Households with hard floors and short carpet want them swept and wiped daily without doing it themselves, also under beds and cabinets. They need a robot vacuum cleaner with a mop, which finds its own way among furniture, stops at stairs and returns to charge. Dust, hair, light crumbs and a wet cloth are its daily conditions, always indoors. Users empty the dirt and fill the water without tools, and must be able to clear wound-up hair.

It has to use an existing dock, with two contacts 78 mm apart and coded 38 kHz infrared beams. It also charges from the dock's adapter: 19 V, 0.6 A, with a 5.5 x 2.1 mm plug whose body is up to 11 mm across.

The maker is an injection moulder with its own assembly benches. Its moulds may have at most two side actions and no lifters. Assembly is by hand, with screwdrivers and simple jigs.

| Target | Value |
|---|---|
| Volume | 30,000 a year |
| Passes under furniture | 65 mm off the floor |
| Turns on the spot (soft parts may overhang) | within a 370 mm circle |
| Mass, dry | at most 2.1 kg |
| Battery voltage, rated power | 14.8 V, 20 W |
| Running time; full charge | 2 h; at most 6 h |
| Suction | 350 Pa |
| Travel speed | at least 0.2 m/s |
| Cleans beyond its body, toward corners | at least 40 mm |
| Dirt held; water held | at least 0.15 l; 80 ml |
| Wiped width | at least 220 mm |
| Door sill crossed, mop removed | 7 mm |
| Push on furniture before it reacts | at most 3 N |
| Drops | stops before going over |

---

### What the rooms ask for

Furniture 65 mm off the floor leaves about 55 mm for the body, with room to ride over a sill. I plan on 1.85 kg, or 18.1 N. I estimate 6.4 N on each drive wheel; a caster takes most of the rest. The hard cases are a wet cloth dragging behind, a sill, a jammed brush and a stair edge.

### Filling a disc 55 mm high

The drive axle lies on the body's centre line, with the wheels 225 mm apart and one caster ahead. Battery, main board and brush drives lie in front of the axle, so the caster stays loaded. The bin stands in the middle, right over the suction mouth. The fan is behind it and the water tank is under the tail.

| Choice | Taken | Weighed | Why it loses |
|---|---|---|---|
| Turning | axle on the centre | axle 40 mm further back | the nose, now 164 mm out, would sweep a 408 mm circle |
| Pick-up | plain mouth, two side brushes | driven roller, taken at 5 W | adds a quarter to the rated 20 W, which the other drives already take up |
| Mop load | tank floats on hooks | tank fixed to the body | only 2.4 N can be taken off the two wheels before they leave their stops |
| Bin | lifts out of the top | drawer in the tail | needs a duct some 90 mm long from the mouth, which hair can block |

### Wheels that keep their grip

Each gear case swings about its own motor, 40 mm behind the axle, through 18 degrees. That gives the tyre 12 mm of drop. The spring has a rate of 0.91 N/mm and is stretched 11.7 mm, so it pulls 10.7 N. It acts 19.3 mm above the pivot and the tyre 39.7 mm ahead of it: 10.7 x 19.3 / 39.7 = 5.2 N. Weight therefore holds the arm on its stop with 1.2 N to spare. Fully out, the spring still presses the tyre down with about 2.6 N.

### One gear train for four drives

Wheels and brushes share three spur stages: 49 x 41 x 39 / 11³ = 58.9 to 1. Pinion, first gear and second gear are the same piece in all four, 120,000 of each a year.

| Axis | Needs | Gets |
|---|---|---|
| Wheel | 0.07 N m | 2 W at 6000 rpm is 3.2 mN m; x 58.9 x 0.8 = 0.15 N m |
| Brush | 0.025 N m | 0.8 W at 9000 rpm is 0.85 mN m; x 58.9 x 0.8 = 0.04 N m |
| Fan | 4 mN m | 8 W at 12,000 rpm is 6.4 mN m |

Current limits cap the wheel at 0.25 N m and the brush at 0.1 N m. At the wheel's cap the last gear sees 0.25 / 0.0117 = 21 N on teeth 3.7 mm wide. With a form factor near 0.35 that is about 27 MPa; moist PA6 yields near 45 MPa, and the running 0.07 N m gives only 8 MPa. The 4 mm axle runs in two sintered bushes.

### Bringing dirt to a 68 mm mouth

The brush tips run on a radius of 73.5 mm. They reach 46 mm past the bumper, and inward to 23 mm from the centre line, where the mouth's edge is at 34 mm. In front of the robot both move inward.

The 56 mm impeller has a tip speed of 35 m/s. 350 Pa is then 24% of ρu² (1.2 x 35² = 1470 Pa), a modest demand on a simple radial wheel. Soft closed-cell gaskets seal the bin's two ports, its lid and the filter.

### Water without a pump

A pump would need a lead or contacts to a tank that comes off by hand. Two felt wicks in the tank's floor feed the cloth instead. Three hooks let the welded tank rise 1.5 mm and drop 1.0 mm, so only its own weight presses the cloth.

### Feeling furniture and stairs

The bumper slides 4 mm on two sleeves of the chassis. Two sprung levers push it out and work slotted optical switches. Each spring pulls about 1.3 N at 19.5 mm from the pivot, and the bumper bears at 48 mm: 0.5 N a side.

Four downward infrared sensors lie ahead of the axle. The front pair looks 21 mm ahead of the caster's contact, which is 80 ms at full speed. Just after reversing the roller still leads and leaves only 7 mm, so the robot must set off slowly. A microswitch on each wheel's hood also stops the motors when that wheel drops.

### Pieces for simple moulds

At 30,000 a year nearly everything is moulded. The barbs of catches and hooks stand beyond the edge of their plate or under an opening in it, so the cavity can form them from above or below. Where mould halves slide shut on each other, faces lean 3.5 degrees.

| Pieces | Material | Process |
|---|---|---|
| Chassis, top shell, bumper, battery door, nozzle plate, wheel cases, hoods, wheel hubs, caster roller, tank, fan cover, air duct | ABS | injection moulding |
| Bin and its lid | clear ABS | injection moulding, polished |
| Caster carrier, brush cases, levers, pinions, second gears | acetal | injection moulding; they slide |
| First, axle and brush gears | PA6 | injection moulding; each meshes with acetal |
| Scroll, brush covers | PBT-GF30 V0 | injection moulding; they carry motors |
| Impeller | PA6-GF30 | injection moulding |
| Infrared windows, start button; filler plug | PC; silicone | injection moulding |
| Tyres and scraper lip; brush hubs | TPE; TPU | overmoulding |
| Axles, caster stem | steel C10C | cold heading |
| Charging plates | steel DC01, plated | stamping and drawing |
| Springs | spring steel, stainless 304 | coiling |
| Gaskets, flap, wicks, cloth | foam, rubber, felt, fabric | die cutting |
| Circuit boards | FR4 | etching and reflow |

Bought: a four-cell 3 Ah pack, motors, filter, switches, bushes, pins, plugs and screws.

### Leads, assembly and cleaning

Wheel leads leave at the motor's tail, on the pivot, so suspension travel moves their ends by less than 3 mm. Clips and forks hold leads clear of the bin. Battery and adapter leads have larger plugs than the 3.3 V leads, so a swapped plug cannot put motor voltage on a sensor.

Plates and sensors go into the chassis first, then caster, wheel modules, brush drives, fan and main board. The bumper lies on its sleeves before six screws from below close the top shell. Battery, nozzle, brushes and tank follow from underneath.

The bin lifts out by its handle, the tank pulls off with its hooks and fills through a plug, the cloth peels off and the caster roller pulls out by hand. Each brush comes off with one screw, the nozzle with two.

### Check against the brief

| Target | Verdict |
|---|---|
| 30,000 a year; mould limits | met as drawn: no mould has more than two side actions, and the open barbs need no lifter |
| 65 mm gap | met: 55 mm |
| 370 mm circle | met: 328 mm, brush bristles excepted |
| 2.1 kg | met by estimate, 1.85 kg; to be weighed |
| 14.8 V, 20 W | voltage met; power to be tested: the drives' supply is laid out for 1.4 A, which is 20.7 W |
| 2 h running | not shown: cells of 2 Ah, 29.6 Wh, would give only 1.5 h at a steady 20 W; the 3 Ah cells hold 44.4 Wh, which gives 2.1 h at 20.7 W, but cut-off and ageing can take those 7%; still to be timed on the floor, and the average draw must fall if it runs short |
| Charge in 6 h | to be tested: at 0.5 A, 3 Ah would take 6 h before the taper; the charger gives 0.57 A, which is 5.3 h plus the taper; its 9.6 W, with a tenth lost on the way, takes 10.6 W of the adapter's 11.4 W |
| 350 Pa | to be tested, on short carpet too |
| 0.2 m/s | met: 100 rpm x π x 50 mm = 0.26 m/s |
| 40 mm beyond the body | met: 46 mm |
| 0.15 l of dirt | met: 41 x 123 x 31 mm ahead of the filter is 0.156 l, and the shelf over the inlet brings it to about 0.19 l |
| 80 ml of water | met: 231 cm² x 4.2 mm = 97 ml, less baffles; 80 ml takes 190 cm², so baffles and rear sensors may fill 41 cm² |
| 220 mm wiped | met as drawn: about 254 mm; to be checked again once the rear sensors have their room |
| 7 mm sill | to be tested |
| 3 N push | to be tested: 1 N of spring, plus friction |
| Stops at drops | to be tested forwards; missed in reverse |
| Dock and adapter | met as drawn: contacts 77.8 mm apart, and 5.8 mm above the jack's axis for a plug of 5.5 mm radius; homing and finding the way among furniture to be tested |

Only the last of these is a trade-off I accept; the others stay open:

- **Sill.** A 50 mm wheel square against a 7 mm edge needs a grip of 0.96, so the tread blocks must hook the edge. The caster's carrier is 6.5 mm off the floor at its lowest, so it rubs on the sill as it climbs. Its 23 mm roller needs 2.35 x 5.3 = 12.5 N of push there, nearly the weight on both drive wheels, so it takes a run-up; if that fails, roller and wheels must grow.
- **Suspension.** The 1.2 N margin is thin. Reversing with over 1.2 x 39.7 / 29.9 = 1.6 N a wheel can swing its arm out, so the controller ignores that wheel's drop switch meanwhile. The rated 0.07 N m gives 2.8 N, so reversing can be unguarded until the rear sensors are in.
- **Stairs behind.** No sensor looks down behind the axle; only the drop switches guard reversing. A robot that backs off a stair can hit someone below, so before release two more infrared sensors must look down behind the wheels, and stopping in reverse has to be tested. Tank and cloth must make room for them and still reach 80 ml and 220 mm. Their sockets behind the wheel boxes and their leads past the bin also have to be worked out.
- **Water.** The wicks have no valve, so the tank should come off when the robot parks. If it stays on, someone can slip on the puddle, so the tank's air hole ends in a foot that presses 0.5 mm into the cloth's pile; a foot level with the pile would only touch it. Once the cloth is soaked, water closes the 1 mm hole and keeps air out up to 4 x 0.072 / 0.001 = 290 Pa, while the tank's water, at most 8 mm above the floor, pulls with 80 Pa. That should stop the flow at rest without a lead. Before release a test on a parked robot must show that no puddle forms.
- **Suction.** 350 Pa takes dust, hair and light crumbs, not grit.

The model doesn't have the two infrared sensors behind the axle yet, nor the room for them in tank and cloth.

design.py (build123d, millimetres) builds the pieces and their assembly, and ends with product, the parts list, where each made piece names the folder of its shop programs. Its other words: bodies: what moves as one, the first standing still; joins: how the copies of a body hold; joints: a tree, each at 0 in the pose drawn; stops: copies that meet at the end of a range; couples: gears, screws, belts and cables; followers: pushed along until they touch; rolls: how it runs on the floor; springs: their two ends; cables: drawn only; order: each copy with the way it comes from, and how far; show: about six seconds of the product at work; along: threaded on before the wire is fixed; limbs: a latch, tab or flap that bends as part of its piece; yearly: how many are made in a year; spec: the ratings, loads, sizes and flows of such a product; drives: what moves each axis. Part 1 of 4:

FILE: design.py
"""The nose points to -y; +x is its left side."""

import math

from build123d import *


ADD, CUT, KEEP = Mode.ADD, Mode.SUBTRACT, Mode.INTERSECT
SIDES = {"left": 1, "right": -1}


def sin(degrees):
    return math.sin(math.radians(degrees))


def cos(degrees):
    return math.cos(math.radians(degrees))


def tan(degrees):
    return math.tan(math.radians(degrees))


def both(*places):
    """Each place (x, y) or (x, y, angle) on the left, then on the right."""
    return [(s * p[0], p[1], *[s * a for a in p[2:]]) for p in places for s in (1, -1)]


def ahead(radius, angle, y=0):
    """The place at that angle from the nose toward the left, and the angle."""
    return radius * sin(angle), y - radius * cos(angle), angle


def beside(place, u, v):
    """The place u across and v behind another, in that one's own directions."""
    x, y, angle = place
    return x + u * cos(angle) - v * sin(angle), y + u * sin(angle) + v * cos(angle), angle


# Mouldings and screws
DRAFT, LOW_DRAFT, SHUT_OFF = 1, 0.6, 3.5  # the last where the two halves of a mould slide shut on each other
WALL, INNER_WALL, THIN_WALL, RIB = 3, 2, 1.6, 1.7
CORNER, THIN_CORNER, GATE_ROOM = 1, 0.8, 0.7  # inside radii between walls, and the room for a gate's vestige
SMALL, LARGE = 2.2, 2.6  # thread-forming screws
PILOT = {2: 1.6, SMALL: 1.75, LARGE: 2.05}
PASS = {2: 2.3, SMALL: 2.5, LARGE: 3}
BOSS = {2: 4.2, SMALL: 5, LARGE: 6}
PIN = 2  # pins of hinges and gears

# Body
BODY_R, FRONT_R, FLAT_R, HEIGHT = 156, 150.5, 140, 55
FLOOR, RIM, LIP = 10, 32, 1.8  # underside, seam to the top shell and its lap
DECK, CEILING = FLOOR + WALL, HEIGHT - WALL
STEP = (146, -33.2)  # where the body widens behind the bumper
FRONT_WELLS, SIDE_WELLS, REAR_WELLS = both((63, -114)), both((148, 8)), both((71, 116.3))
WELL_D, TOWER_D, TOWER_TOP, CUP = 8, 11.6, 47.2, 2
FRONT_CUP_D, CUP_D, WELL_PASS = 6.5, 7, 3.2  # the front cups locate the top shell; the others, and the screws' holes (ISO 273 coarse), leave room for shrinkage
GATE_MARKS = both((88, -51))
SKIDS = both((60, -37))
RIB_TOP, RIB_FOOT = 20.7, 43  # the ribs of chassis and top shell run between these places
FLOOR_RIBS = [(-55, 50, -55, 73), (-35, 50, -35, 155), (-15, 50, -15, 155), (4, 50, 4, 126), (25, 50, 25, 66), (25, 107, 25, 155),
              (48, 50, 48, 155), (68, 50, 68, 113), (90, 66, 90, 130), (-108, 66, 108, 66), (-43, 88, 4, 88), (48, 88, 130, 88), (-9, 107, 120, 107), (-57, 126, 48, 126),
              (-68, 50, -68, 66), *[(s * 68, y, s * 99, y) for s in (1, -1) for y in (-12, 3, 26)]]
ROOF_RIBS = [(-100, 68, -100, 107), (-80, 68, -80, 107), (-57, 51, -57, 107), (-35, 51, -35, 107), (-20, 51, -20, 107), (22, 110, 22, 160), (42, 110, 42, 160), (60, 68, 60, 160),
             (80, 68, 80, 107), (100, 68, 100, 130), (-150, 68, -20, 68), (60, 68, 150, 68), (-140, 88, -20, 88), (60, 88, 140, 88), (-100, 107, -57, 107), (60, 107, 120, 107), (2, 130, 95, 130)]
BAFFLES = [(-57, 107, -10, 107), (-57, 107, -57, 155)]  # they lead the exhaust to the vents
FORK_X, FORK_YS, FORK_Z, FORK_SLOTS = 72.6, (-8, 9, 42), (22, 30.5), {1: 2, -1: 3.5}  # forks for the leads beside the bin's well

# Bumper
BUMPER_R, BUMPER_Y, BUMPER_END, BUMPER_TRAVEL = 162, -2, -33.4, 4
BUMPER_TIP = [(170, -4), (157, -1.4), (140, -11)]  # x, and y from the end: a land across the rim, then a slant like the body's step
BUMPER_FOOT, BUMPER_TOP, FLANGE_Z, FLANGE_T = 15, 53.5, 47.5, 2.2
STRIP_Z, STRIP_T, STRIP_INNER_R, STRIP_INNER_Y = 11, 1.8, 158, 8
STRIP_SCREWS = both(*[ahead(158, a) for a in (17.3, 43, 68.7)])
EYES = [ahead(155.4, a, BUMPER_Y) for a in (0, 35, -35)]  # obstacle sensors
DOCK_EYES, DOCK_BOARD = both(ahead(153.2, 8.5, BUMPER_Y)), (12, 13)  # receivers for the dock's beams
EYE_Z, EYE_BOARD, EYE_OFFSET, EYE_OPENING, BAND_H, BAND_T, BAND_X, BAND_GATE = 40.5, (20, 13), 4.5, 5.5, 12, 1.3, 106, 10
GUIDE_D, GUIDE_TOP, LEVER_STOP = 8.8, 49.9, (22.4, -117.2)  # sleeves on the front towers, and the levers' rest
LEVER_PIVOT, LEVER_TIP_X, LEVER_Z, LEVER_T = (14, -134), 62, 44.4, 2.6
LEVER_PEG, LEVER_ANCHOR, LEVER_SPRING_Z, FLAG_X = (19.7, -114.5), (51.7, -114.5), 49, 23
OPTO = (13, -103)  # slotted optical switch

# Drive wheels and suspension
WHEEL_X, WHEEL_D, WHEEL_W, HUB_D, BLOCKS, TREAD = 112.5, 50, 16.5, 43, 26, 1.3
ARM, ARM_TILT, ARM_TRAVEL = 40, 7, 18
PIVOT_Y, PIVOT_Z = ARM * cos(ARM_TILT), WHEEL_D / 2 + ARM * sin(ARM_TILT)
CASE_X, CASE_W, CASE_RIM, CASE_R = 121.2, 14.8, 12.6, (12.8, 12.2)
CASE_SCREWS = [(-ARM - 14.9 * cos(35), -14.9 * sin(35)), (-17, -14.6), (-30, 14.8), (14.3, 0)]
SLEEVE, TRUNNION_D, AXLE_D, KNURL_D, AXLE_HEX, BUSH = 23, 8, 4, 3.6, 6, (6, 4)
WHEEL_OPENING = [(101, -28.7), (122, -28.7), (125.5, -20.5), (136.8, -20.5), (136.8, 40.5), (120.4, 40.5), (120.4, 29), (101, 29)]
WHEEL_BOX = [(100.6, -29.1), (122.3, -29.1), (125.8, -20.9), (137.2, -20.9), (137.2, 57.6), (100.6, 57.6)]
HOOD_SCREWS = [(93.8, -22, 90), (110, 64.4, 0), (144, -10, -90)]
HOOD_TOP, HOOD_T, HOOD_EAR, SPRING_Z, SPRING_POST_Y, SPRING_SEAT, HORN_W = 46, 1.5, 2.8, 49.2, -17, 48.5, 6
HORN_X = CASE_X + (CASE_RIM + CASE_W) / 2
FINGER, FINGER_D, FINGER_L = 1.7, 2.4, 4  # on the horn, behind its middle: it works the drop switch
DROP_SWITCH, DROP_PEGS, DROP_HINGE, DROP_SWING = (HORN_X - 9.7, PIVOT_Y - 9.2), ((-3.25, -1.75), (3.25, -1.75)), (-5.5, 3.65), 19  # Omron D2F-01L
MOTOR_D, MOTOR_EDGE, WHEEL_MOTOR_L, BRUSH_MOTOR_L, SHAFT_D, SHAFT_FLAT = 24.4, 0.6, 30.8, 12.3, 2, 0.3
WHEEL_MOTOR_SCREWS, MOTOR_SCREWS, MOTOR_TAGS = ((0, 8.5), (0, -8.5)), ((0, 8), (0, -8)), ((9.5, 0), (-9.5, 0))
WHEEL_MOTOR_GRIP = 1.4

# The gear train of wheels and brushes, along -x from the motor
PINION_TEETH, SHIFT, BACKLASH = 11, 0.4, 0.1
STAGES = [(0.4, 49), (0.5, 41), (0.6, 39)]  # module, teeth of the wheel
GEAR_X = [-sum(m * (PINION_TEETH + z) / 2 for m, z in STAGES[:k + 1]) for k in range(3)]
GEAR_Z = [(2.1, 4.8), (5.2, 8.2), (8.6, 12.3)]
GEAR_PINS, GEAR_PIN_L, PIN_FOOT, BRUSH_PIN_FOOT = [(x, 0) for x in GEAR_X[:2]], 13.8, 0.8, 1.5
GEAR_WEBS = [z1 - 1.3 for _, z1 in GEAR_Z[:2]]  # the floors of the counterbores in the gears' hubs, into which the pins' bosses reach

# Caster
CASTER_Y, CASTER_WELL_D, CARRIER_D, TRAIL, ROLLER_D, ROLLER_W = -121.3, 44, 42, 7, 23, 20
WELL_ROOF, STEM_D, STEM_BOSS_TOP, CARRIER_TOP, ROLLER_PIN = 28.4, 4, 38, 27, (3, 30)
PIN_MOUTH, PIN_THROAT, PIN_LIP_L = 4.4, 2.9, 1.2  # the slots for the roller's pin

# Side brushes
BRUSHES, BRUSH_HUB_D, BRUSH_CORE_D, BRUSH_ARM_R, BRUSH_TIP_R, TUFT_OFFSET = both((96.3, -96.5)), 22, 11.6, 27, 73.5, 3.8
BRUSH_ANGLE = {1: 75, -1: 59}
BRUSH_NOTCH = (8.4, 9.4)  # in the hub's rim at each arm: its floor's radius, and its width
BRUSH_RAKE, TUFT_T = 12, 1.2  # arms and tufts slope toward the floor
DISH_R, DISH_DEPTH, COLLAR_R = 37.5, 5, (11.8, 14.3)
BRUSH_Z, BRUSH_SEAT, BRUSH_TOP, TUFT_ROOT, SQUARE = 8, 9, 15.8, 19, 5
BRUSH_DRIVE_Z, BRUSH_CASE_H, BRUSH_NECK_D, BRUSH_NOTCH_W = 35.6, 14.6, 10, 24
BRUSH_COVER_SCREWS = [(-27, 15.1), (-27, -15.1), (14.7, 0)]
BRUSH_MOUNTS = [(-16, 18), (-16, -18)]

# Underside fittings
DOOR, DOOR_Y, DOOR_SCREWS, DOOR_EAR_D, LABEL = (140, 42.3), -76.4, both((72.6, -62)), 10, (65, 38)
DOOR_SEAT, BAY, BAY_ROOF, BAY_TOP, BATTERY = 14.2, (137.6, 39.6), 34.7, 36.7, (136, 38, 19.5)
BAY_WINDOW = [(42.6, -86.5), (68, -86.5), (68, -57.5), (47, -57.5), (47, -72), (42.6, -72)]  # a finger reaches the pack's plug through it
BATTERY_PLUG, BATTERY_PADS, BATTERY_PAD = (51, -79, 90), [(-48, DOOR_Y), (28, DOOR_Y)], (20, 16, 1.5)
DOOR_TONGUES, TONGUE = both((38, DOOR_Y - DOOR[1] / 2)), (14, 3, 2)
SEAM = 0.25
NOZZLE, NOZZLE_Y, NOZZLE_SCREWS, MOUTH, MOUTH_Y = (103.5, 30.3), -34.3, both((44.5, -34.3)), (67.5, 11.6), -37.3
FUNNEL_X, FUNNEL_Y, LIP_X, LIP_Y, MOUTH_RIBS = 43, -48.2, 35.8, -27.3, [6.5 * k for k in (-4, -2, -1, 0, 1, 2, 4)]
SHORT_RIBS, LIP_T = both((19.5, 0)), 1
NOZZLE_SEAT, THROAT_FRONT, THROAT_Y, THROAT_TOP = 14, MOUTH_Y - MOUTH[1] / 2, (-33, -23), 29
PLATES, PLATE_W = both((38.9, -116.6)), 17
PLATE_T, PLATE_Z, PLATE_SEAT, PLATE_TAB = 0.4, 9.4, 14, (4, 2.3)  # the tabs' width, and their length beyond the fold
CLIFFS = both(ahead(140.2, 15.3), ahead(138, 72.4))
CLIFF_SHAPE = [(-13.7, 3.3), (-13.7, 0), (-10.4, -3.3), (10.4, -3.3), (13.7, 0), (13.7, 3.3)]
CLIFF_PANE, CLIFF_FIELD, CLIFF_RIB = (10.6, 12.4), (21, 4.3), 3.5  # the window's two faces, its sunk field, and the ribs that divide it
CLIFF_SEAT, LENS_FLANGE, SENSOR_SCREW, SENSOR_PEG, SENSOR_EYES, PRISM = 19, 1, (0, 7.8), (5, 6.6), 6.2, 18
PRISM_H = 4 * tan(PRISM)
CASTER_SENSOR, CASTER_SENSOR_Z = (0, -110.5, 0), 35
RECESS_ANGLE, RECESS_W, RECESS_CHEEK, PANEL_R, FACET_R = 39, 34, 2.2, 148.2, 154.6
RECESS_TOP, JACK, JACK_NOSE = RIM + 1, (9, 11, 14), 0.5  # the roof clears a plug 11 across
PANEL = ahead(PANEL_R, 180 + RECESS_ANGLE)
ROCKER_U, JACK_U, PANEL_Z, POWER_BOARD_Z, POWER_SCREWS = 5.2, -8.5, 25.6, 17.5, ((-2.5, 21.5), (-17.8, 10))

# Mop
CLOTH_R, CLOTH_FRONT, CLOTH_SHOULDER, CLOTH_TONGUE, CLOTH_T = 137.3, -0.8, 50.5, (88.5, 91), 2
TANK_INSET, TANK_Z, TANK_SEAM, TANK_WALL = 2, 2.5, 8.4, 1.3
TANK_RISE, TANK_DROP = 1.1, 1.4  # the tank floats on its hooks, so that only its own weight presses the cloth; the weld lowers lid and hooks by the energy director's height
TANK_HOOKS, HOOK, HOOK_SEAT, HOOK_BEND = [*both((86.9, 16, 90)), (0, 134.8, 180)], (8, 1.6), 21, 4.2
WELD_RIDGE = (0.7, 0.4)  # the energy director's foot and height
FILLER, FILLER_D, FILLER_TOP, WICKS, WICK_D, WICK_H, AIR_HOLE = (-55, 85), 12, 12.2, both((45, 70)), 8, 4, (0, 60)
TAPES, TAPE = [*both((52, 22), (88, 72)), (0, 112)], (40, 20, 1)
TAPE_Z = TANK_Z - TAPE[2]  # on the floor, tapes, wicks and the air hole's foot press the cloth's pile down to this height

# Dust bin
BIN_W, BIN_Y, BIN_Z, BIN_STEP, BIN_R = 128, (-39, 48), (13.5, 45.6), (-15, 31.2), 5
BIN_LID_Z, BIN_CATCH_Z, FILTER, FILTER_Y, OUTLET, OUTLET_Z = 46.9, 34, (122.6, 30, 12), 28.5, (56, 7), 39.9
BIN_BRIM, BIN_TOP, CROSS_BAR_Y = 1.5, 52.8, FILTER_Y + FILTER[2] - 0.5
BIN_HOOKS, BIN_HOOK_W = both((BIN_W / 2 + 1.1, sum(BIN_Y) / 2, 90)), 12.5
WELL_CHAMFER, LID_KEY_X, LID_KEY, FILTER_KEY, PORT_WEB = 1.5, 20, (10, 1.2), 6, 2.4
BIN_WELL = [(0, sum(BIN_Y) / 2 + 0.4)], (BIN_W + 7.2, BIN_Y[1] - BIN_Y[0] + 2 * BIN_BRIM + 1.3)  # the outlet gasket presses the bin against its front wall
HANDLE_R, HANDLE_W, HANDLE_Y, HANDLE_Z, HANDLE_OPEN, FLAP, FLAP_LAND = 40, 7, 12, 50.8, 172, (70, 16.9, 0.3), 2.9

# Fan
FAN, IMPELLER_D, BLADES, BLADE_ROOT, INLET_D, SCROLL_R, SCROLL_GROWTH = (25, 88), 56, 9, 0.7, 26, 30, 3
SCROLL_Z, FAN_COVER_Z, DUCT_TOP, DUCT_FACE, DUCT_W, FAN_MOTOR = 23.3, 35.2, 46.6, 50, 66, (28, 10)
FAN_MOUNTS, FAN_COVER_SCREWS, DUCT_SCREWS = [(-40, -11), (44.5, -12), (23, 41)], [(-33.6, 6), (40.5, 10), (-8, 43.2)], both((15, -25))
VENTS, VENT, VENT_Z = [-52 + 4.6 * k for k in range(11)], (2.4, 10), 41

# Top
LID_R, LID_Y, LID_T, LID_OPEN, HINGE_Y, HINGE_X, KNUCKLE = 95, 4, 2, 100, -57, 45, (4.8, 12)
HINGE_Z, CLAMP_Z, CLAMP_SCREW_Y, CATCH_Y, CATCH_Z, CATCH_BEND = HEIGHT - KNUCKLE[0] / 2, 48.2, -64, 98.6, 41.6, 4.2
LID_DECK, FRONT_LIP, CATCH_W, KEEPER_W = HEIGHT - LID_T - 0.2, FLANGE_Z + FLANGE_T + 0.3, 8.5, 13
LID_FRONT = HINGE_Y + KNUCKLE[0] / 2 * (1 - cos(LID_OPEN)) / sin(LID_OPEN)
BUTTON, BUTTON_D, BUTTON_BOARD_Z, BUTTON_SCREWS, TACT_H, BUTTON_PLAY = (0, -82), 22, 47.6, ((16, 0), (-16, 0)), 3.1, 0.4

# Boards
BOARD_T, SMALL_BOARD_T = 1.6, 1.2
BOARD, BOARD_Y, BOARD_Z, BOARD_SCREWS = (120, 57), -82.5, 39.5, both((42, DOOR_Y + 17.6), (42, DOOR_Y - 17.6))
BOARD_BOSS_FOOT = BAY_ROOF - 1.7  # the bosses hang into the corners that the pack's round edges leave free
CLIP, CLIP_Z, CLIP_FOOT = (78, 3), 26, (6, -2.5)
ENCODER_D, ENCODER_GAP, BUTTON_BOARD, BOARD_HOLE, JACK_PIN = 23, 0.8, (43, 26), 2.7, 13.7 - JACK_NOSE
CLIFF_WIRES, OBSTACLE_WIRES, DOCK_WIRES = [(10.3, 0.6), (-10.3, 0.6), (-1.3, 0)], [(x, -4.4) for x in (-5.6, -2.8, 2.8)], [(x, -4.9) for x in (-2.8, 0, 2.8)]
ENCODER_WIRES, BUTTON_WIRES, POWER_WIRES = [(-6.6, 2.8 * k) for k in range(-2, 3)], [(-7 - 2.8 * k, 10.4) for k in range(5)], [(4 * k - 7.7, 29) for k in range(5)]
POWER, SIGNAL = "JST PH", "Molex PicoBlade"  # for the leads that carry battery or adapter volts, and for those at 3.3 V
SERIES = {POWER: (2, 3.9, 7.6, 4.8), SIGNAL: (1.25, 3, 5.5, 3.5)}  # side entry: pitch, width beyond the pins, depth and height
SIDE_X, FRONT_Y, REAR_Y = BOARD[0] / 2, BOARD_Y - BOARD[1] / 2, BOARD_Y + BOARD[1] / 2
SOCKETS = {  # series and ways, and the place and direction of the mouth; only leads with the same pin-out share a kind of plug
    "left wheel": ((POWER, 5), (SIDE_X, -62, 90)), "right wheel": ((POWER, 5), (-SIDE_X, -62, -90)),
    "dock": ((SIGNAL, 4), (SIDE_X, -77, 90)), "power": ((POWER, 6), (-SIDE_X, -78, -90)),
    "left brush": ((POWER, 2), (SIDE_X, -89.5, 90)), "right brush": ((POWER, 2), (-SIDE_X, -89.5, -90)),
    "left side cliff": ((SIGNAL, 3), (SIDE_X, -99.5, 90)), "right side cliff": ((SIGNAL, 3), (-SIDE_X, -99.5, -90)),
    "left front cliff": ((SIGNAL, 3), (29.5, FRONT_Y, 0)), "right front cliff": ((SIGNAL, 3), (-29.5, FRONT_Y, 0)),
    "bumper": ((SIGNAL, 5), (42.3, FRONT_Y, 0)), "plates": ((POWER, 4), (-40, FRONT_Y, 0)), "caster": ((SIGNAL, 3), (0, FRONT_Y, 0)),
    "left drop": ((SIGNAL, 2), (33, REAR_Y, 180)), "right drop": ((SIGNAL, 2), (-33, REAR_Y, 180)),
    "fan": ((POWER, 2), (23, REAR_Y, 180)), "button": ((SIGNAL, 5), (-20, REAR_Y, 180)),
}


def level(z):
    return Plane.XY.offset(z)


def spots(places, z=0):
    return [Location((p[0], p[1], z), p[2] if len(p) > 2 else 0) for p in places]


def outline(points, grow=0):
    """A polygon; a third number rounds that corner."""
    with BuildSketch() as sketch:
        Polygon(*[p[:2] for p in points], align=None)
        if grow:
            offset(amount=grow, kind=Kind.INTERSECTION)
        for x, y, radius in (p for p in points if len(p) > 2):
            fillet(sketch.vertices().sort_by_distance((x, y, 0))[0], radius)
    return sketch.sketch


def flats(part, z):
    """The level faces at that height."""
    return part.faces().filter_by(Plane.XY).filter_by_position(Axis.Z, z - 0.01, z + 0.01)


def feet(part, z):
    """The edges round all that stands on the floor at that height."""
    return [edge for face in flats(part, z) for wire in face.inner_wires() for edge in wire.edges()]


def tapered(sketch, z0, z1, draft):
    """Extrudes a sketch from z0 to z1, where the mould's draft has made it narrower."""
    root = Plane((0, 0, z0), z_dir=(0, 0, z1 - z0))
    solids = extrude(level(z0) * sketch, abs(z1 - z0), dir=root.z_dir, mode=Mode.PRIVATE).solids()
    return [s.draft(s.faces() - s.faces().filter_by(Plane.XY), root, draft) if draft else s for s in solids]


def drafted(sketch, z0, z1, mode=ADD, draft=DRAFT, at=((0, 0),), corner=0):
    """corner rounds the edges at z1: the floor of a pocket."""
    solids = [s.fillet(corner, flats(s, z1).edges()) if corner else s for s in tapered(sketch, z0, z1, draft)]
    with Locations(*spots(at)):
        add(solids, mode=mode)


def posts(at, d, z0, z1, mode=ADD, draft=LOW_DRAFT, corner=0):
    """Round posts and bosses, or cored holes."""
    with BuildSketch() as sketch:
        Circle(d / 2)
    drafted(sketch.sketch, z0, z1, mode, draft, at, corner)


def rectangle(w, h, r=0):
    with BuildSketch() as sketch:
        RectangleRounded(w, h, r) if r else Rectangle(w, h)
    return sketch.sketch


def pads(at, w, h, z0, z1, mode=ADD, r=0, draft=LOW_DRAFT, corner=0):
    """Pads and ribs, or pockets."""
    drafted(rectangle(w, h, r), z0, z1, mode, draft, at, corner)


def ribs(lines, z0, z1, mode=ADD, t=RIB):
    """Straight ribs along x or y, each from (x0, y0) to (x1, y1)."""
    plans = [Pos((x0 + x1) / 2, (y0 + y1) / 2) * rectangle(abs(x1 - x0) + t, abs(y1 - y0) + t) for x0, y0, x1, y1 in lines]
    add([solid for plan in plans for solid in tapered(plan, z0, z1, LOW_DRAFT)], mode=mode)


def turned(points, mode=ADD, at=((0, 0),)):
    """Revolves a section of (radius, z) about z."""
    body = revolve(Plane.XZ * outline(points), Axis.Z, mode=Mode.PRIVATE)
    with Locations(*spots(at)):
        add(body, mode=mode)


def bores(at, d, z0, z1, mode=CUT, lead_in=0.3):
    """Straight seats and bores, with a lead-in at z0."""
    way = math.copysign(lead_in, z1 - z0)
    turned([(0, z0), (d / 2 + min(lead_in, 0.3), z0), (d / 2, z0 + way), (d / 2, z1), (0, z1)], mode, at)


def spigots(at, d, tip, root, lead_in=0.6):
    """Round bosses of that diameter at the tip, where they have a lead-in."""
    r = d / 2
    turned([(0, tip), (r - lead_in, tip), (r, tip + math.copysign(lead_in, root - tip)), (r + abs(root - tip) * tan(LOW_DRAFT), root), (0, root)], at=at)


def across(points, width, mode=ADD, at=((0, 0),)):
    """Extrudes a section of (y, z) to both sides along x."""
    body = extrude(Plane.YZ * outline(points), width / 2, both=True, mode=Mode.PRIVATE)
    with Locations(*spots(at)):
        add(body, mode=mode)


def through(plane, sketch, depth, mode=CUT):
    """Extrudes a sketch from an upright plane: what a side core forms."""
    extrude(plane * sketch, depth, dir=plane.z_dir, mode=mode)


def disc(d):
    with BuildSketch() as sketch:
        Circle(d / 2)
    return sketch.sketch


def panel_place(u, v):
    """A place behind the switch panel: u toward the tail, v inward."""
    return beside(PANEL, -u, v)


def panel_plane(u=0, z=PANEL_Z, v=0):
    """Upright, parallel to the switch panel, looking outward."""
    return Plane((*panel_place(u, v)[:2], z), x_dir=(cos(RECESS_ANGLE), sin(RECESS_ANGLE), 0), z_dir=(-sin(RECESS_ANGLE), cos(RECESS_ANGLE), 0))


def brush_mounts():
    return [(x + v, y + ARM + u) for x, y in BRUSHES for u, v in BRUSH_MOUNTS]


def clip_screws():
    return both((CLIP[0] + CLIP_FOOT[0], CLIP[1]))


def fan_places(places):
    return [(FAN[0] + x, FAN[1] + y) for x, y in places]


# Body


def body_plan(inset):
    """The body is round, and stepped in where the bumper lies."""
    x, y = STEP
    with BuildSketch() as plan:
        Circle(FRONT_R - inset)
        Polygon(*[(s * a, b + inset * 1.1) for s, a, b in ((-1, x + 24, y + 12), (-1, x - 4, y - 2), (1, x - 4, y - 2), (1, x + 24, y + 12), (1, x + 24, 170), (-1, x + 24, 170))], align=None)
    return plan.sketch


def door_plan(grow):
    with BuildSketch() as plan:
        with Locations((0, DOOR_Y)):
            RectangleRounded(DOOR[0] + 2 * grow, DOOR[1] + 2 * grow, 1.5 + grow)
        with Locations(*DOOR_SCREWS):
            Circle(DOOR_EAR_D / 2 + grow)
    return plan.sketch


def dishes(lift, mode):
    """The shallow dishes round the side brushes."""
    turned([(0, FLOOR - 1), (DISH_R, FLOOR - 1), (DISH_R, FLOOR + lift), (COLLAR_R[1], FLOOR + DISH_DEPTH + lift), (0, FLOOR + DISH_DEPTH + lift)], mode, BRUSHES)


def caster_ramp(grow):
    """The ramp that lets the caster meet a sill."""
    with BuildPart() as ramp:
        across([(CASTER_Y - 3, FLOOR - 1), (CASTER_Y - 3, FLOOR + grow), (-152, FLOOR + 6 + grow), (-152, FLOOR - 1)], 60)
        drafted(outline([(-22.8, CASTER_Y), (-20.4, -153), (20.4, -153), (22.8, CASTER_Y)], grow), FLOOR - 1, FLOOR + 10, KEEP, 10)
    return ramp.part


def both_outlines(points, grow=0, corner=0):
    with BuildSketch() as plan:
        add(outline(points, grow))
        mirror(about=Plane.YZ)
        if corner:
            fillet(plan.vertices(), corner)
    return plan.sketch


def towers():
    posts(FRONT_WELLS + REAR_WELLS, TOWER_D, DECK - 0.5, TOWER_TOP, draft=DRAFT)


def deck_housings():
    """The nozzle's seat with the throat, the dome over the tank's filler, and the sleeves of the tank's hooks."""
    with BuildPart() as housings:
        pads([(0, NOZZLE_Y)], NOZZLE[0] + 4, NOZZLE[1] + 4, DECK - 0.5, NOZZLE_SEAT + INNER_WALL, r=3)
        with BuildPart():
            across([(THROAT_FRONT - 2, NOZZLE_SEAT), (THROAT_FRONT - 2, NOZZLE_SEAT + 1.6), (THROAT_Y[0] - 2.6, THROAT_TOP - 1.6), (THROAT_Y[0] - 2.5, THROAT_TOP), (-10, THROAT_TOP), (-10, NOZZLE_SEAT)], 90)
            pads([(0, THROAT_Y[1] - 12.2)], MOUTH[0] + 5.4, 30, NOZZLE_SEAT, THROAT_TOP, KEEP)
        posts(NOZZLE_SCREWS, BOSS[LARGE], NOZZLE_SEAT, 22.5)
        fillet(feet(housings, NOZZLE_SEAT + INNER_WALL), CORNER)
        posts([FILLER], 28, DECK - 0.5, 17)
        pads([beside(p, 0, 0.9) for p in TANK_HOOKS], HOOK[0] + 4, 7.2, DECK - 0.5, HOOK_SEAT)
    return housings.part


def chassis_room():
    """The inside of the chassis, less all that stands on its floor and its bevel."""
    sole = DECK - 0.05
    with BuildPart() as deck:  # ribs, housings and towers, with a radius at every foot
        posts([(0, 0)], 2 * BODY_R + 40, FLOOR, sole, draft=0)
        ribs(FLOOR_RIBS, FLOOR, RIB_TOP)
        add(deck_housings())
        towers()
        fillet(flats(deck, sole).edges(), CORNER)
    with BuildPart() as seat:  # the door's seat, rounded into the floor and the backs of the dishes
        posts([(0, 0)], 2 * BODY_R + 40, FLOOR, sole, draft=0)
        crown = DECK + DISH_DEPTH - 0.2
        turned([(0, FLOOR), (DISH_R + 3, FLOOR), (DISH_R + 3, sole), (DISH_R - 0.9, sole, 15), (COLLAR_R[1], crown), (0, crown)], at=BRUSHES)
        floor = seat.part
        with BuildPart() as frame:
            drafted(door_plan(SEAM + INNER_WALL - 0.2), DECK - 0.5, DOOR_SEAT + WALL)
        fillet(new_edges(floor, frame.part, combined=seat.part), CORNER)
    with BuildPart() as walls:  # the caster's well, the wheel boxes, the bin's well and the exhaust baffles
        posts([(0, CASTER_Y)], CASTER_WELL_D + 2 * INNER_WALL, FLOOR, WELL_ROOF + INNER_WALL, draft=DRAFT)
        drafted(both_outlines(WHEEL_BOX, 2.3, CORNER + 0.3), FLOOR, PIVOT_Z, draft=LOW_DRAFT)
        drafted(both_outlines(WHEEL_BOX, 0.2, CORNER + 0.3), PIVOT_Z, FLOOR, CUT, LOW_DRAFT)
        ribs([(-68, 50, 68, 50), (-68, -16, -68, 50), (68, -16, 68, 50)] + BAFFLES, FLOOR, RIM - 0.5, t=2.1)
    with BuildPart() as room:
        turned([(0, DECK), (FLAT_R - 0.8, DECK, WALL), (149.7, 20, WALL), (BODY_R - WALL - 0.2, 25.8, WALL), (BODY_R - WALL, RIM), (BODY_R - WALL, RIM + 1), (0, RIM + 1)])
        pan = room.part
        add(walls.part, mode=CUT)
        fillet(new_edges(pan, walls.part, combined=room.part).filter_by_position(Axis.Z, FLOOR, RIM - 1), CORNER)
        add(deck.part, mode=CUT)
        add(seat.part, mode=CUT)
        # The narrow front, the brushes' collars and the caster's ramp
        drafted(body_plan(WALL), RIM + 1, FLOOR, KEEP)
        posts(BRUSHES, 2 * COLLAR_R[1], FLOOR, FLOOR + 9, CUT)
        add(caster_ramp(WALL), mode=CUT)
        # Bosses of the wheels' hoods
        posts(both(*HOOD_SCREWS), BOSS[LARGE] + 0.2, FLOOR, PIVOT_Z, CUT)
        pads(both(*[beside(p, 0, -3.7) for p in HOOD_SCREWS]), 1.7, 3.6, FLOOR, PIVOT_Z - 1, CUT)
        # Sockets of the cliff sensors
        drafted(outline(CLIFF_SHAPE, 1.7), FLOOR, CLIFF_SEAT, CUT, at=CLIFFS)
        pads([beside(p, 0, SENSOR_SCREW[1] - 0.7) for p in CLIFFS], BOSS[SMALL], 6.4, FLOOR, CLIFF_SEAT, CUT, 1.5)
        # Side screw wells
        posts(SIDE_WELLS, TOWER_D, FLOOR, RIM + 1, CUT, DRAFT)
        pads([(x * 1.025, y) for x, y in SIDE_WELLS], 6, 9, FLOOR, RIM + 1, CUT)
        # Switch recess
        pads([panel_place(0, -6)], RECESS_W + 2 * INNER_WALL + 0.6, 12.4 + 2 * INNER_WALL, FLOOR, RIM + 1, CUT)
        posts([panel_place(*p) for p in POWER_SCREWS], BOSS[SMALL], FLOOR, POWER_BOARD_Z, CUT)
    return room.part


def chassis_housings():
    """Battery bay, plate seats and towers."""
    with BuildPart() as housings:
        pads([(0, DOOR_Y)], BAY[0] + 4.8, BAY[1] + 4.8, DOOR_SEAT, BAY_TOP, r=3)
        pads([(x, y - 2.7) for x, y in DOOR_TONGUES], TONGUE[0] + 4.6, 6, DECK - 0.5, DOOR_SEAT + 1)
        posts(DOOR_SCREWS, BOSS[LARGE], NOZZLE_SEAT, 22.5)
        posts(BOARD_SCREWS, BOSS[SMALL], BAY_TOP - 1, BOARD_Z)
        pads(PLATES, PLATE_W + 4.6, PLATE_W + 4.6, DECK - 0.5, PLATE_SEAT + INNER_WALL, r=4.5)
        towers()
        pads(FRONT_WELLS, GUIDE_D + 7, RIB + 0.3, DECK - 0.5, TOWER_TOP)  # the bumper's tongues lie on these ribs
        spigots(FRONT_WELLS, GUIDE_D, GUIDE_TOP, TOWER_TOP)
        pads([panel_place(0, (INNER_WALL + PANEL_R - FACET_R) / 2)], RECESS_W + 2 * INNER_WALL, INNER_WALL + FACET_R - PANEL_R, RIM, RECESS_TOP, draft=0)
    return housings.part


def chassis_bosses():
    """Bosses of caster, levers, brush drives, fan and cable clips, and the bin's seat."""
    with BuildPart() as bosses:
        posts([(0, CASTER_Y)], 8.5, WELL_ROOF + 1, STEM_BOSS_TOP)
        posts(both(LEVER_PIVOT), 6.8, WELL_ROOF + 1, LEVER_Z)
        posts(both(LEVER_PIVOT), BOSS[SMALL], LEVER_Z, LEVER_Z + LEVER_T + 0.2, draft=0)
        posts(both(LEVER_ANCHOR), 4.4, DECK - 0.5, LEVER_Z + 2)
        pads(both((LEVER_ANCHOR[0] + 4, LEVER_ANCHOR[1])), 8, 1.9, DECK - 0.5, LEVER_Z)
        posts(both(LEVER_ANCHOR), 2, LEVER_Z + 2, CEILING - 0.3)  # the top shell keeps the spring's loop on
        posts(both(LEVER_STOP), 4.1, DECK - 0.5, LEVER_Z + LEVER_T - 0.3)
        pads([beside(CASTER_SENSOR, s * (CLIFF_RIB - 0.2), 0) for s in (1, -1)], 1.2, 7, WELL_ROOF + 1, CASTER_SENSOR_Z - 0.1)  # they screen the receiver from its lamp
        posts([beside(CASTER_SENSOR, *SENSOR_SCREW)], BOSS[SMALL], WELL_ROOF + 1, CASTER_SENSOR_Z)
        posts([beside(CASTER_SENSOR, *SENSOR_PEG)], 3, WELL_ROOF + 1, CASTER_SENSOR_Z)
        posts([beside(CASTER_SENSOR, *SENSOR_PEG)], 1.8, CASTER_SENSOR_Z, CASTER_SENSOR_Z + 1.6, draft=0)
        posts(brush_mounts(), BOSS[SMALL], DECK - 0.5, BRUSH_DRIVE_Z - BRUSH_CASE_H)
        posts(fan_places(FAN_MOUNTS), 6.6, DECK - 0.5, SCROLL_Z - 2)
        posts(fan_places(FAN_MOUNTS), 4.6, SCROLL_Z - 2, SCROLL_Z + THIN_WALL + 1.8)
        posts(clip_screws(), BOSS[SMALL], DECK - 0.5, CLIP_Z + CLIP_FOOT[1])
        pads([(x, 16.5) for x in (-45, -15, 15, 45)], RIB, 56, DECK - 0.5, BIN_Z[0])
        pads(both((45, BIN_STEP[0] - 2.55)), RIB, 5, DECK - 0.5, BIN_Z[0] + 6, draft=DRAFT)  # they hold the bin against its outlet gasket
        # The forks grip the leads well below the edge of the top shell's bin well
        for side, slot in FORK_SLOTS.items():
            forks, (low, top) = [(side * FORK_X, y, 90) for y in FORK_YS], FORK_Z
            pads([beside(p, 0, side * 0.4) for p in forks], RIB, 8.6, DECK - 0.5, top)
            flank = [(slot / 2, low), (slot / 2 + 0.08, top - 1), (slot / 2 + 0.6, top)]
            across(flank + [(-y, z) for y, z in flank[::-1]], 2 * RIB, CUT, forks)
    return bosses.part


def tongue_pockets():
    """Cored from above, down to the ledges on which the door's tongues lie; the door is gated at a tongue's tip."""
    with BuildPart() as pockets:
        pads([(x, y - (TONGUE[1] + GATE_ROOM) / 2 - 0.05) for x, y in DOOR_TONGUES], TONGUE[0] + 0.6, TONGUE[1] + GATE_ROOM, DOOR_SEAT - TONGUE[2] - 0.05, BAY_TOP + 1, draft=-0.5)
    return pockets.part


def brush_notches():
    """The rim gives way to the two brush drives, behind the bumper."""
    x, y = BRUSHES[0]
    with BuildPart() as notches:
        pads(both(ahead(FRONT_R - 1, math.degrees(math.atan2(x, -y)))), BRUSH_NOTCH_W, 10, RIM, BRUSH_DRIVE_Z - BRUSH_CASE_H - 0.4, draft=SHUT_OFF)
    return notches.part


def bay_and_throat():
    """The battery's bay, and the ribbed throat behind the nozzle."""
    with BuildPart() as pockets:
        drafted(door_plan(SEAM + 0.1), FLOOR - 1, DOOR_SEAT)
        pads([(0, DOOR_Y)], *BAY, DOOR_SEAT, BAY_ROOF, r=CORNER + 0.4, corner=CORNER)
        pads([(x, y + math.copysign(1.5, y - DOOR_Y)) for x, y in BOARD_SCREWS], BOSS[SMALL], BOSS[SMALL] + 3, BAY_ROOF, BOARD_BOSS_FOOT, CUT, 2)
        drafted(outline(BAY_WINDOW), BAY_ROOF - 1, BAY_TOP + 1, draft=0)
        add(tongue_pockets())
        pads([(0, NOZZLE_Y)], NOZZLE[0] + 2 * SEAM + 0.1, NOZZLE[1] + 2 * SEAM + 0.1, FLOOR - 1, NOZZLE_SEAT, r=1.8)
        with BuildPart():
            across([(THROAT_FRONT, NOZZLE_SEAT), (THROAT_Y[0], THROAT_TOP - 2), (THROAT_Y[0], THROAT_TOP + 1), (-10, THROAT_TOP + 1), (-10, NOZZLE_SEAT)], 90)
            pads([(0, THROAT_Y[1] - 14.8)], MOUTH[0] + 0.4, 30, NOZZLE_SEAT, THROAT_TOP + 1, KEEP, CORNER)
            rib = [(THROAT_FRONT - 1, NOZZLE_SEAT + 0.5), (THROAT_FRONT + 2.2, NOZZLE_SEAT + 0.5), (THROAT_Y[0] - 0.4, THROAT_TOP - 5.5), (THROAT_Y[0] - 0.3, THROAT_TOP - 1), (THROAT_FRONT - 1, THROAT_TOP - 1)]
            across(rib, 1.1, CUT, [(x, 0) for x in MOUTH_RIBS])
            across([(MOUTH_Y - 2, NOZZLE_SEAT + 7), (MOUTH_Y + 0.5, NOZZLE_SEAT + 7), *rib[2:4], (MOUTH_Y - 2, THROAT_TOP - 1)], 1.1, CUT, SHORT_RIBS)
        posts(DOOR_SCREWS, PILOT[LARGE], DOOR_SEAT, 21.5)
        posts(NOZZLE_SCREWS, PILOT[LARGE], NOZZLE_SEAT, 21.3)
    return pockets.part


def chassis_pockets():
    """The seats of plates, caster, brushes, sensors, wheels and tank."""
    with BuildPart() as pockets:
        pads(PLATES, PLATE_W + 0.8, PLATE_W + 0.8, FLOOR - 1, PLATE_SEAT, r=2.9, draft=0)
        pads([(x, y + s * (PLATE_W / 2 - 0.6)) for x, y in PLATES for s in (1, -1)], PLATE_TAB[0] + 0.2, 1.4, PLATE_SEAT, PLATE_SEAT + INNER_WALL, draft=0)
        posts([(0, CASTER_Y)], CASTER_WELL_D, FLOOR - 1, WELL_ROOF, draft=DRAFT, corner=CORNER)
        bores([(0, CASTER_Y)], STEM_D + 0.2, WELL_ROOF, STEM_BOSS_TOP, ADD, 0.5)
        pads([beside(CASTER_SENSOR, s * SENSOR_EYES, 0) for s in (1, -1)], 4.4, 5, WELL_ROOF, WELL_ROOF + INNER_WALL, r=2, draft=0)
        posts(BRUSHES, 2 * COLLAR_R[0], FLOOR, FLOOR + 7, corner=CORNER)
        bores(BRUSHES, BRUSH_NECK_D + 0.3, FLOOR + 9, FLOOR + 7, ADD, 0.5)
        add(brush_notches())
        drafted(outline(CLIFF_SHAPE, 0.2), CLIFF_SEAT, FLOOR - 1, draft=LOW_DRAFT, at=CLIFFS)
        drafted(both_outlines(WHEEL_OPENING), FLOOR - 1, FLOOR + 6, draft=0)
        drafted(mop_plan(TANK_INSET - 0.5), FLOOR - 1, TANK_SEAM + TANK_WALL + TANK_RISE, draft=0)
        posts([FILLER], 24, FLOOR - 1, 15, corner=CORNER)
        pads([beside(p, 0, 0.75) for p in TANK_HOOKS], HOOK[0] + 0.3, 3.7, FLOOR - 1, HOOK_SEAT)
    return pockets.part


def chassis_holes():
    with BuildPart() as holes:
        # Six screw wells, each with a cup for its boss of the top shell
        for wells, top, mouth, cup in ((FRONT_WELLS, TOWER_TOP, GUIDE_TOP, FRONT_CUP_D), (REAR_WELLS, TOWER_TOP, TOWER_TOP, CUP_D), (SIDE_WELLS, RIM, RIM, CUP_D)):
            posts(wells, WELL_D, FLOOR - 1, top - CUP - 2, draft=DRAFT)
            posts(wells, WELL_PASS, top - CUP - 2, top - CUP, draft=0)
            bores(wells, cup, mouth, top - CUP, ADD, 0.6)
        # Two gate dimples
        turned([(0, FLOOR + 0.2), (0.8, FLOOR + 0.2), (1.2, FLOOR + 0.6), (2.6, FLOOR + 0.6), (3.5, FLOOR), (3.5, FLOOR - 1), (0, FLOOR - 1)], at=GATE_MARKS)
        # Switch recess, with a cheek at each end, and its two windows
        pads([panel_place(0, -6)], RECESS_W + 0.3, 12.4, FLOOR, PANEL_Z - 3)
        pads([panel_place(0, -6.05)], RECESS_W - 2 * RECESS_CHEEK, 12.2, PANEL_Z - 3, RECESS_TOP - THIN_WALL)
        pads([panel_place(0, PANEL_R - FACET_R - 3)], RECESS_W - 0.2, 6, PANEL_Z - 3, RIM, draft=0)
        through(panel_plane(ROCKER_U, v=2.5), rectangle(11.2, 7), 3, ADD)
        through(panel_plane(JACK_U, POWER_BOARD_Z + BOARD_T + JACK[1] / 2, 2.5), rectangle(JACK[0] + 0.4, JACK[1] + 0.4), 3, ADD)
        # Saddles of the wheel arms, and pilot holes
        for side in (1, -1):
            saddles(side, ADD)
        posts(BOARD_SCREWS, PILOT[SMALL], BOARD_Z, BOARD_BOSS_FOOT + 1)
        posts(both(*HOOD_SCREWS), PILOT[LARGE], PIVOT_Z, 16.5)
        posts(both(LEVER_PIVOT), PILOT[SMALL], LEVER_Z + LEVER_T + 0.2, WELL_ROOF + INNER_WALL)
        posts([beside(CASTER_SENSOR, *SENSOR_SCREW)], PILOT[SMALL], CASTER_SENSOR_Z, WELL_ROOF + 0.8)
        posts([beside(p, *SENSOR_SCREW) for p in CLIFFS], PILOT[SMALL], CLIFF_SEAT, DECK)
        posts([panel_place(*p) for p in POWER_SCREWS], PILOT[SMALL], POWER_BOARD_Z, DECK - 1)
        posts(brush_mounts(), PILOT[SMALL], BRUSH_DRIVE_Z - BRUSH_CASE_H, DECK + 1)
        posts(fan_places(FAN_MOUNTS), PILOT[SMALL], SCROLL_Z + THIN_WALL + 1.8, DECK)
        posts(clip_screws(), PILOT[SMALL], CLIP_Z + CLIP_FOOT[1], DECK + 4)
    return holes.part


def make_chassis():
    with BuildPart() as chassis:
        # Pan with its bevelled rim
        turned([(0, FLOOR), (FLAT_R, FLOOR), (152, 18), (BODY_R - 0.2, 25), (BODY_R, RIM), (0, RIM)])
        drafted(body_plan(0), RIM, FLOOR - 1, KEEP)
        drafted(outline(CLIFF_SHAPE, 2.2), FLOOR + 6, FLOOR, draft=10, at=CLIFFS)
        across([(-5.2, FLOOR - 1), (-5.2, FLOOR + 4.7), (-11.5, FLOOR + 8.6), (-11.5, FLOOR - 1)], CLIFF_FIELD[0], CUT, CLIFFS[:2])  # scoops ahead of the front windows
        dishes(0, CUT)
        turned([(0, 13.3), (COLLAR_R[1] - 0.4, 13.3), (COLLAR_R[1] - 0.1, 17), (0, 17)], at=BRUSHES)
        add(caster_ramp(0), mode=CUT)
        # Skids beside the nozzle
        across([(-16, FLOOR + 0.5), (-16, FLOOR), (-12, FLOOR - 1.6), (12, FLOOR - 1.6), (16, FLOOR), (16, FLOOR + 0.5)], 2, at=SKIDS)
        with BuildSketch(level(RIM)):  # lap under the top shell
            Circle(BODY_R - 1.4)
            Circle(BODY_R - WALL, mode=CUT)
            with Locations((0, -85)):
                Rectangle(340, 200, mode=CUT)
            with Locations(*spots([PANEL])):
                Rectangle(RECESS_W + 10, 20, mode=CUT)
        extrude(amount=LIP)
        add(chassis_room(), mode=CUT)
        add([chassis_housings(), chassis_bosses()])
        add([bay_and_throat(), chassis_pockets(), chassis_holes()], mode=CUT)
    return chassis.part


def saddles(side, mode=CUT, beyond=0):
    """The bore in which a wheel arm swings, half in the chassis and half in the hood."""
    for x, d in ((WHEEL_BOX[0][0] - 3, 2 * CASE_R[1] + 3.1), (WHEEL_BOX[3][0] - 0.5, TRUNNION_D + 0.3)):
        through(Plane((side * (x - beyond), PIVOT_Y, PIVOT_Z), z_dir=(side, 0, 0)), disc(d), 3.5 + 2 * beyond, mode)


def lid_plan(grow):
    with BuildSketch() as plan:
        with Locations((0, LID_Y)):
            Circle(LID_R + grow)
        with Locations((0, (LID_FRONT + CATCH_Y) / 2)):
            Rectangle(3 * LID_R, CATCH_Y - LID_FRONT + 2 * grow, mode=KEEP)
    return plan.sketch


def bumper_room():
    """The top shell has no skirt behind the bumper; the skirt's ends lean like the bumper's."""
    end = STEP[1] + 4.6
    return tapered(outline([(-180, -180), (180, -180), (180, end), (-180, end)]), RIM - 1, FRONT_LIP, SHUT_OFF)[0]


def catch_block(section):
    """The keeper of the lid's catch, or the window ahead of it: both narrow downward."""
    with BuildPart() as block:
        across([(CATCH_Y + y, z) for y, z in section], KEEPER_W + 1)
        pads([(0, CATCH_Y + 1)], KEEPER_W, 10, HEIGHT, CATCH_Z, KEEP, draft=SHUT_OFF)
    return block.part

def catch_window():
    return catch_block([(-5, CATCH_Z), (0.25, CATCH_Z), (1.5, LID_DECK - 2.3), (1.5, HEIGHT), (-5, HEIGHT)])


def make_top_shell():
    deck, lip, (well, well_size) = LID_DECK, FRONT_LIP, BIN_WELL
    hinges, groove_top = both((HINGE_X, HINGE_Y)), HINGE_Z + PIN / 2 + 0.05
    button_screws = [(BUTTON[0] + x, BUTTON[1] + y) for x, y in BUTTON_SCREWS]
    with BuildPart() as room:
        turned([(0, RIM - 1), (BODY_R - 1.2, RIM - 1), (BODY_R - 1.2, RIM + LIP + 0.2), (BODY_R - WALL - 0.05, RIM + LIP + 0.2), (BODY_R - WALL - 0.5, CEILING, 2.2), (0, CEILING)])
        pads([panel_place(0, PANEL_R - FACET_R - 3)], RECESS_W + 6, 12, HEIGHT, RIM - 2, CUT, draft=LOW_DRAFT)
        pads([(x * 1.025, y) for x, y in SIDE_WELLS], 7, 1.9, HEIGHT, RIM + LIP + 1, CUT)
        ribs(ROOF_RIBS, HEIGHT - 1, RIB_FOOT, CUT)
        ribs(BAFFLES, HEIGHT - 1, RIM + LIP + 1, CUT, 1.9)
        # Headroom for the wheel modules and the optical switches; two pads keep the drop switches on their pegs
        pads(both((WHEEL_X + 7.5, 15)), 44, 80, CEILING - 0.5, CEILING + 0.6, r=6, draft=0)
        pads(both((DROP_SWITCH[0], DROP_SWITCH[1] - 1)), 10, 3, CEILING + 0.6, CEILING - 0.1, CUT, draft=0)
        pads(both(OPTO), 9, 15, CEILING - 0.5, CEILING + 0.6, r=2, draft=0)
    with BuildPart() as shell:
        turned([(0, RIM), (BODY_R, RIM), (BODY_R - 0.6, HEIGHT, 4.5), (0, HEIGHT)])
        add(room.part, mode=CUT)
        add(bumper_room(), mode=CUT)
        pads([panel_place(0, PANEL_R - FACET_R - 3)], RECESS_W + 0.8, 6.8, HEIGHT + 1, RIM - 1, CUT, draft=DRAFT)
        with BuildPart():
            # Front ribs, the deck under the lid, the finger scoop and the bin's well
            pads([ahead(123, a) for a in (-50, -38, 38, 50)], RIB, 46, CEILING + 0.5, lip)
            pads([(0, -139)], 64, RIB, CEILING + 0.5, lip)
            drafted(lid_plan(LID_FRONT - HINGE_Y - PIN / 2 - 0.05), CEILING + 0.5, deck - 2.2, draft=0)
            pads([(0, CATCH_Y + 4.7)], 36, 20.6, CEILING + 0.5, deck - 4.5, r=6)
            add(catch_block([(0.25, CATCH_Z), (2, CATCH_Z), (3.3, deck - 4), (0.15, deck - 4)]))
            pads(well, well_size[0] + 3.6, well_size[1] + 3.6, deck, RIM + 1, r=BIN_R + 2.5)
            pads([(x, HINGE_Y - 1.85) for x, y in hinges], 22, 1.6, CEILING + 0.5, deck - 2.2, draft=0)
            # Bosses
            spigots(FRONT_WELLS + REAR_WELLS, BOSS[LARGE], TOWER_TOP - CUP, CEILING + 0.5, 0.5)
            spigots(SIDE_WELLS, BOSS[LARGE], RIM - CUP, CEILING + 0.5, 0.5)
            pads(FRONT_WELLS, GUIDE_D + 7, 1.5, CEILING + 0.5, lip)
            posts(button_screws, BOSS[SMALL], CEILING + 0.5, BUTTON_BOARD_Z)
            posts(both((HINGE_X, CLAMP_SCREW_Y)), BOSS[SMALL], CEILING + 0.5, CLAMP_Z)
        with BuildPart(mode=CUT):
            # Recesses and openings
            drafted(lid_plan(0.5), deck, HEIGHT, draft=0)
            pads([(0, CATCH_Y + 6)], 32, 14, HEIGHT, deck - 2.3, r=4)
            add(catch_window())
            pads(well, *well_size, RIM + 1, deck, r=BIN_R + 0.3)
            pads(well, *[size + 2 * WELL_CHAMFER - 0.5 for size in well_size], deck, deck - WELL_CHAMFER, r=BIN_R + WELL_CHAMFER, draft=45)
            pads([panel_place(0, -3)], RECESS_W + 2 * INNER_WALL + 0.4, 14, RIM - 1, RECESS_TOP + 0.1, draft=0)
            pads([(FAN[0], BIN_Y[1] + 3)], DUCT_W + 3, 8, RIM, DUCT_TOP + 0.8)
            pads([(x, HINGE_Y + 1.15) for x, y in hinges], KNUCKLE[1] + 0.5, KNUCKLE[0] + 3.3, deck - 3, HEIGHT, draft=0)
            pads(both((HINGE_X + 9, HINGE_Y)), 43, PIN + 0.1, deck - 3, groove_top, draft=0)
            posts([BUTTON], BUTTON_D + 0.4, CEILING, HEIGHT, draft=0)
            with BuildSketch(Plane.XZ.offset(-BODY_R - 1)):
                with Locations(*[(x, VENT_Z) for x in VENTS]):
                    SlotOverall(VENT[1], VENT[0], rotation=90)
            extrude(amount=15)
            posts(FRONT_WELLS + REAR_WELLS, PILOT[LARGE], TOWER_TOP - CUP, CEILING + 0.5)
            posts(SIDE_WELLS, PILOT[LARGE], RIM - CUP, CEILING - 2)
            posts(button_screws, PILOT[SMALL], BUTTON_BOARD_Z, HEIGHT - 1.3)
            posts(both((HINGE_X, CLAMP_SCREW_Y)), PILOT[SMALL], CLAMP_Z, HEIGHT - 1.3)
    return shell.part


def catch_flanks():
    """The lid's catch narrows from its root."""
    return tapered(Pos(0, CATCH_Y) * rectangle(CATCH_W, 8), HEIGHT - LID_T, RIM, SHUT_OFF)[0]


def make_lid():
    under, r = HEIGHT - LID_T, KNUCKLE[0] / 2
    with BuildPart() as lid:
        drafted(lid_plan(0), under, HEIGHT, draft=0)
        chamfer(lid.edges().group_by(Axis.Z)[-1].filter_by(GeomType.CIRCLE), 0.4)
        across([(LID_FRONT, under), (LID_FRONT + 0.8, under), (LID_FRONT, HEIGHT - 0.5)], 2 * LID_R, CUT)
        posts(both((75, 30), (50, 72)), 4, under, under - 0.2, draft=0)
        # Open knuckles: forced past its stop, the lid snaps off its pins at about 2 N, and is pressed back on
        with BuildSketch(Plane.YZ, mode=Mode.PRIVATE) as knuckle:
            with Locations((HINGE_Y, HINGE_Z)):
                Circle(r)
            Polygon((HINGE_Y, under), (LID_FRONT + 1, under), (LID_FRONT + 1, HEIGHT), (HINGE_Y, HEIGHT), align=None)
            with Locations((HINGE_Y, HINGE_Z)):
                Circle(PIN / 2 + 0.05, mode=CUT)
                Polygon((-0.87, 0), (0.87, 0), (0.87, 0.9), (1.15, r), (-1.15, r), (-0.87, 0.9), align=None, mode=CUT)
        for x in (HINGE_X, -HINGE_X):
            extrude(Pos(X=x) * knuckle.sketch, KNUCKLE[1] / 2, both=True)
        # Detent, 0.7 deep, with a ramp both ways: a pull of about 6 N opens the lid
        barb = [(-1, -3.2), (-0.3, -3.2), (0.95, -1.1), (0.95, -0.75), (0.12, 0.08)]
        with BuildPart():
            across([(CATCH_Y - 1.3, under), *[(CATCH_Y + y, CATCH_Z + z) for y, z in barb], (CATCH_Y, under)], CATCH_W + 1)
            add(catch_flanks(), mode=KEEP)
    return lid.part


def make_hinge_clamp():
    saddle = HINGE_Z - PIN / 2 - 0.05 - CLAMP_Z
    with BuildPart() as clamp:
        pads([(0, -3.7)], 24, 12.5, 0, -THIN_WALL, r=1.5, draft=0)
        # Two pads hold the hinge pin up in its groove, and two teeth keep it from walking out
        pads(both((KNUCKLE[1] / 2 + 3.1, 0)), 5.2, PIN - 0.2, 0, saddle)
        pads(both((10.9, 0)), 1.3, PIN - 0.4, saddle, saddle + 1.4, draft=0)
        posts([(0, CLAMP_SCREW_Y - HINGE_Y)], PASS[SMALL], 0, -THIN_WALL, CUT, 0)
    return clamp.part


def make_button():
    r, plunger, flange = BUTTON_D / 2, BUTTON_BOARD_Z + TACT_H, CEILING - BUTTON_PLAY
    with BuildPart() as button:
        turned([(0, plunger), (1.4, plunger), (1.5, HEIGHT - 1.6), (r - 1.4, HEIGHT - 1.6), (r - 1.3, flange - 1), (r + 1.5, flange - 1), (r + 1.5, flange), (r, flange), (r - 0.05, HEIGHT, 0.5), (0, HEIGHT)])
    return button.part


# Bumper


def bumper_ring(points, mode=ADD):
    turned(points, mode, [(0, BUMPER_Y)])


def bumper_face(z, inset=0):
    """The radius of the bumper's drafted face at that height."""
    return BUMPER_R - inset - (z - BUMPER_FOOT) * math.tan(math.radians(LOW_DRAFT))


def bumper_span(z, draft):
    """What lies ahead of the bumper's two blunt ends, from its foot to that height."""
    side = [(BUMPER_TIP[0][0], -175), *[(x, BUMPER_END + y) for x, y in BUMPER_TIP]]
    return tapered(outline(side + [(-x, y) for x, y in side[::-1]]), BUMPER_FOOT, z, draft)[0]


def band(play, half=BAND_X, over=0):
    """The infrared window, or with play its recess."""
    z0, z1 = EYE_Z - BAND_H / 2 - play, EYE_Z + BAND_H / 2 + max(play, over)
    with BuildPart() as window:
        bumper_ring([(bumper_face(z0, BAND_T), z0), (bumper_face(z0, -10 * play), z0), (bumper_face(z1, -10 * play), z1), (bumper_face(z1, BAND_T), z1)])
        pads([(0, -140)], 2 * (half + play), 80, z0, z1, KEEP, draft=0)
    return window.part


def make_bumper():
    top = FLANGE_Z + FLANGE_T
    with BuildPart() as bumper:
        bumper_ring([(bumper_face(BUMPER_FOOT, WALL), BUMPER_FOOT), (BUMPER_R, BUMPER_FOOT), (bumper_face(BUMPER_TOP), BUMPER_TOP, 1.6), (bumper_face(BUMPER_TOP, 2.1), BUMPER_TOP), (bumper_face(top, 2.3), top, CORNER), (147, top), (147, FLANGE_Z), (bumper_face(FLANGE_Z, WALL), FLANGE_Z, THIN_CORNER)])
        add(bumper_span(BUMPER_TOP, SHUT_OFF), mode=KEEP)
        # Slotted tongues that ride on the front screw sleeves
        with BuildSketch(level(FLANGE_Z)):
            with Locations(*[(x, y - 10) for x, y in FRONT_WELLS]):
                SlotOverall(35, GUIDE_D + 7, rotation=90)
            with Locations(*[(x, y - BUMPER_TRAVEL / 2) for x, y in FRONT_WELLS]):
                SlotOverall(GUIDE_D + 0.1 + BUMPER_TRAVEL, GUIDE_D + 0.5, rotation=90, mode=CUT)
        extrude(amount=FLANGE_T)
        # Bosses of the lower strip, cored from above
        with BuildPart():
            pads([beside(p, 0, -1.4) for p in STRIP_SCREWS], BOSS[SMALL], BOSS[SMALL] + 2.8, BUMPER_FOOT, FLANGE_Z + 1, r=2.4, draft=-LOW_DRAFT)
            bumper_ring([(140, BUMPER_FOOT), (BUMPER_R - 2, BUMPER_FOOT), (bumper_face(top, 2), top), (140, top)], KEEP)
        posts(STRIP_SCREWS, 3, top, BUMPER_FOOT + 8.5, CUT)
        posts(STRIP_SCREWS, PILOT[SMALL], BUMPER_FOOT, BUMPER_FOOT + 7, CUT)
        # Recess of the infrared window, with a pocket over its gate; each lamp and each receiver has an opening of its own
        add(band(0.15), mode=CUT)
        add(band(0.15, BAND_GATE / 2 + 1, GATE_ROOM), mode=CUT)
        for x, y, angle in [beside(p, s * EYE_OFFSET, -4.1) for p in EYES for s in (1, -1)] + [beside(p, 0, -6.3) for p in DOCK_EYES]:
            through(Plane((x, y + 5, EYE_Z), x_dir=(1, 0, 0), z_dir=(0, -1, 0)), rectangle(EYE_OPENING * cos(angle), EYE_OPENING, 1), 16)
        # A partition between each lamp and its receiver, and slotted ribs for the boards
        pads([beside(p, 0, -1.9) for p in EYES], THIN_WALL, 3.8, FLANGE_Z + 1, EYE_Z - EYE_BOARD[1] / 2)
        for places, (width, height), reach in ((EYES, EYE_BOARD, 4.5), (DOCK_EYES, DOCK_BOARD, 6.6)):
            pads([beside(p, s * (width / 2 + 0.2), (2.9 - reach) / 2) for p in places for s in (1, -1)], 3.2, reach + 2.9, FLANGE_Z + 1, EYE_Z - height / 2)
            pads([beside(p, 0, SMALL_BOARD_T / 2) for p in places], width + 0.4, SMALL_BOARD_T + 0.35, EYE_Z - height / 2, EYE_Z + height / 2, CUT)
    return bumper.part
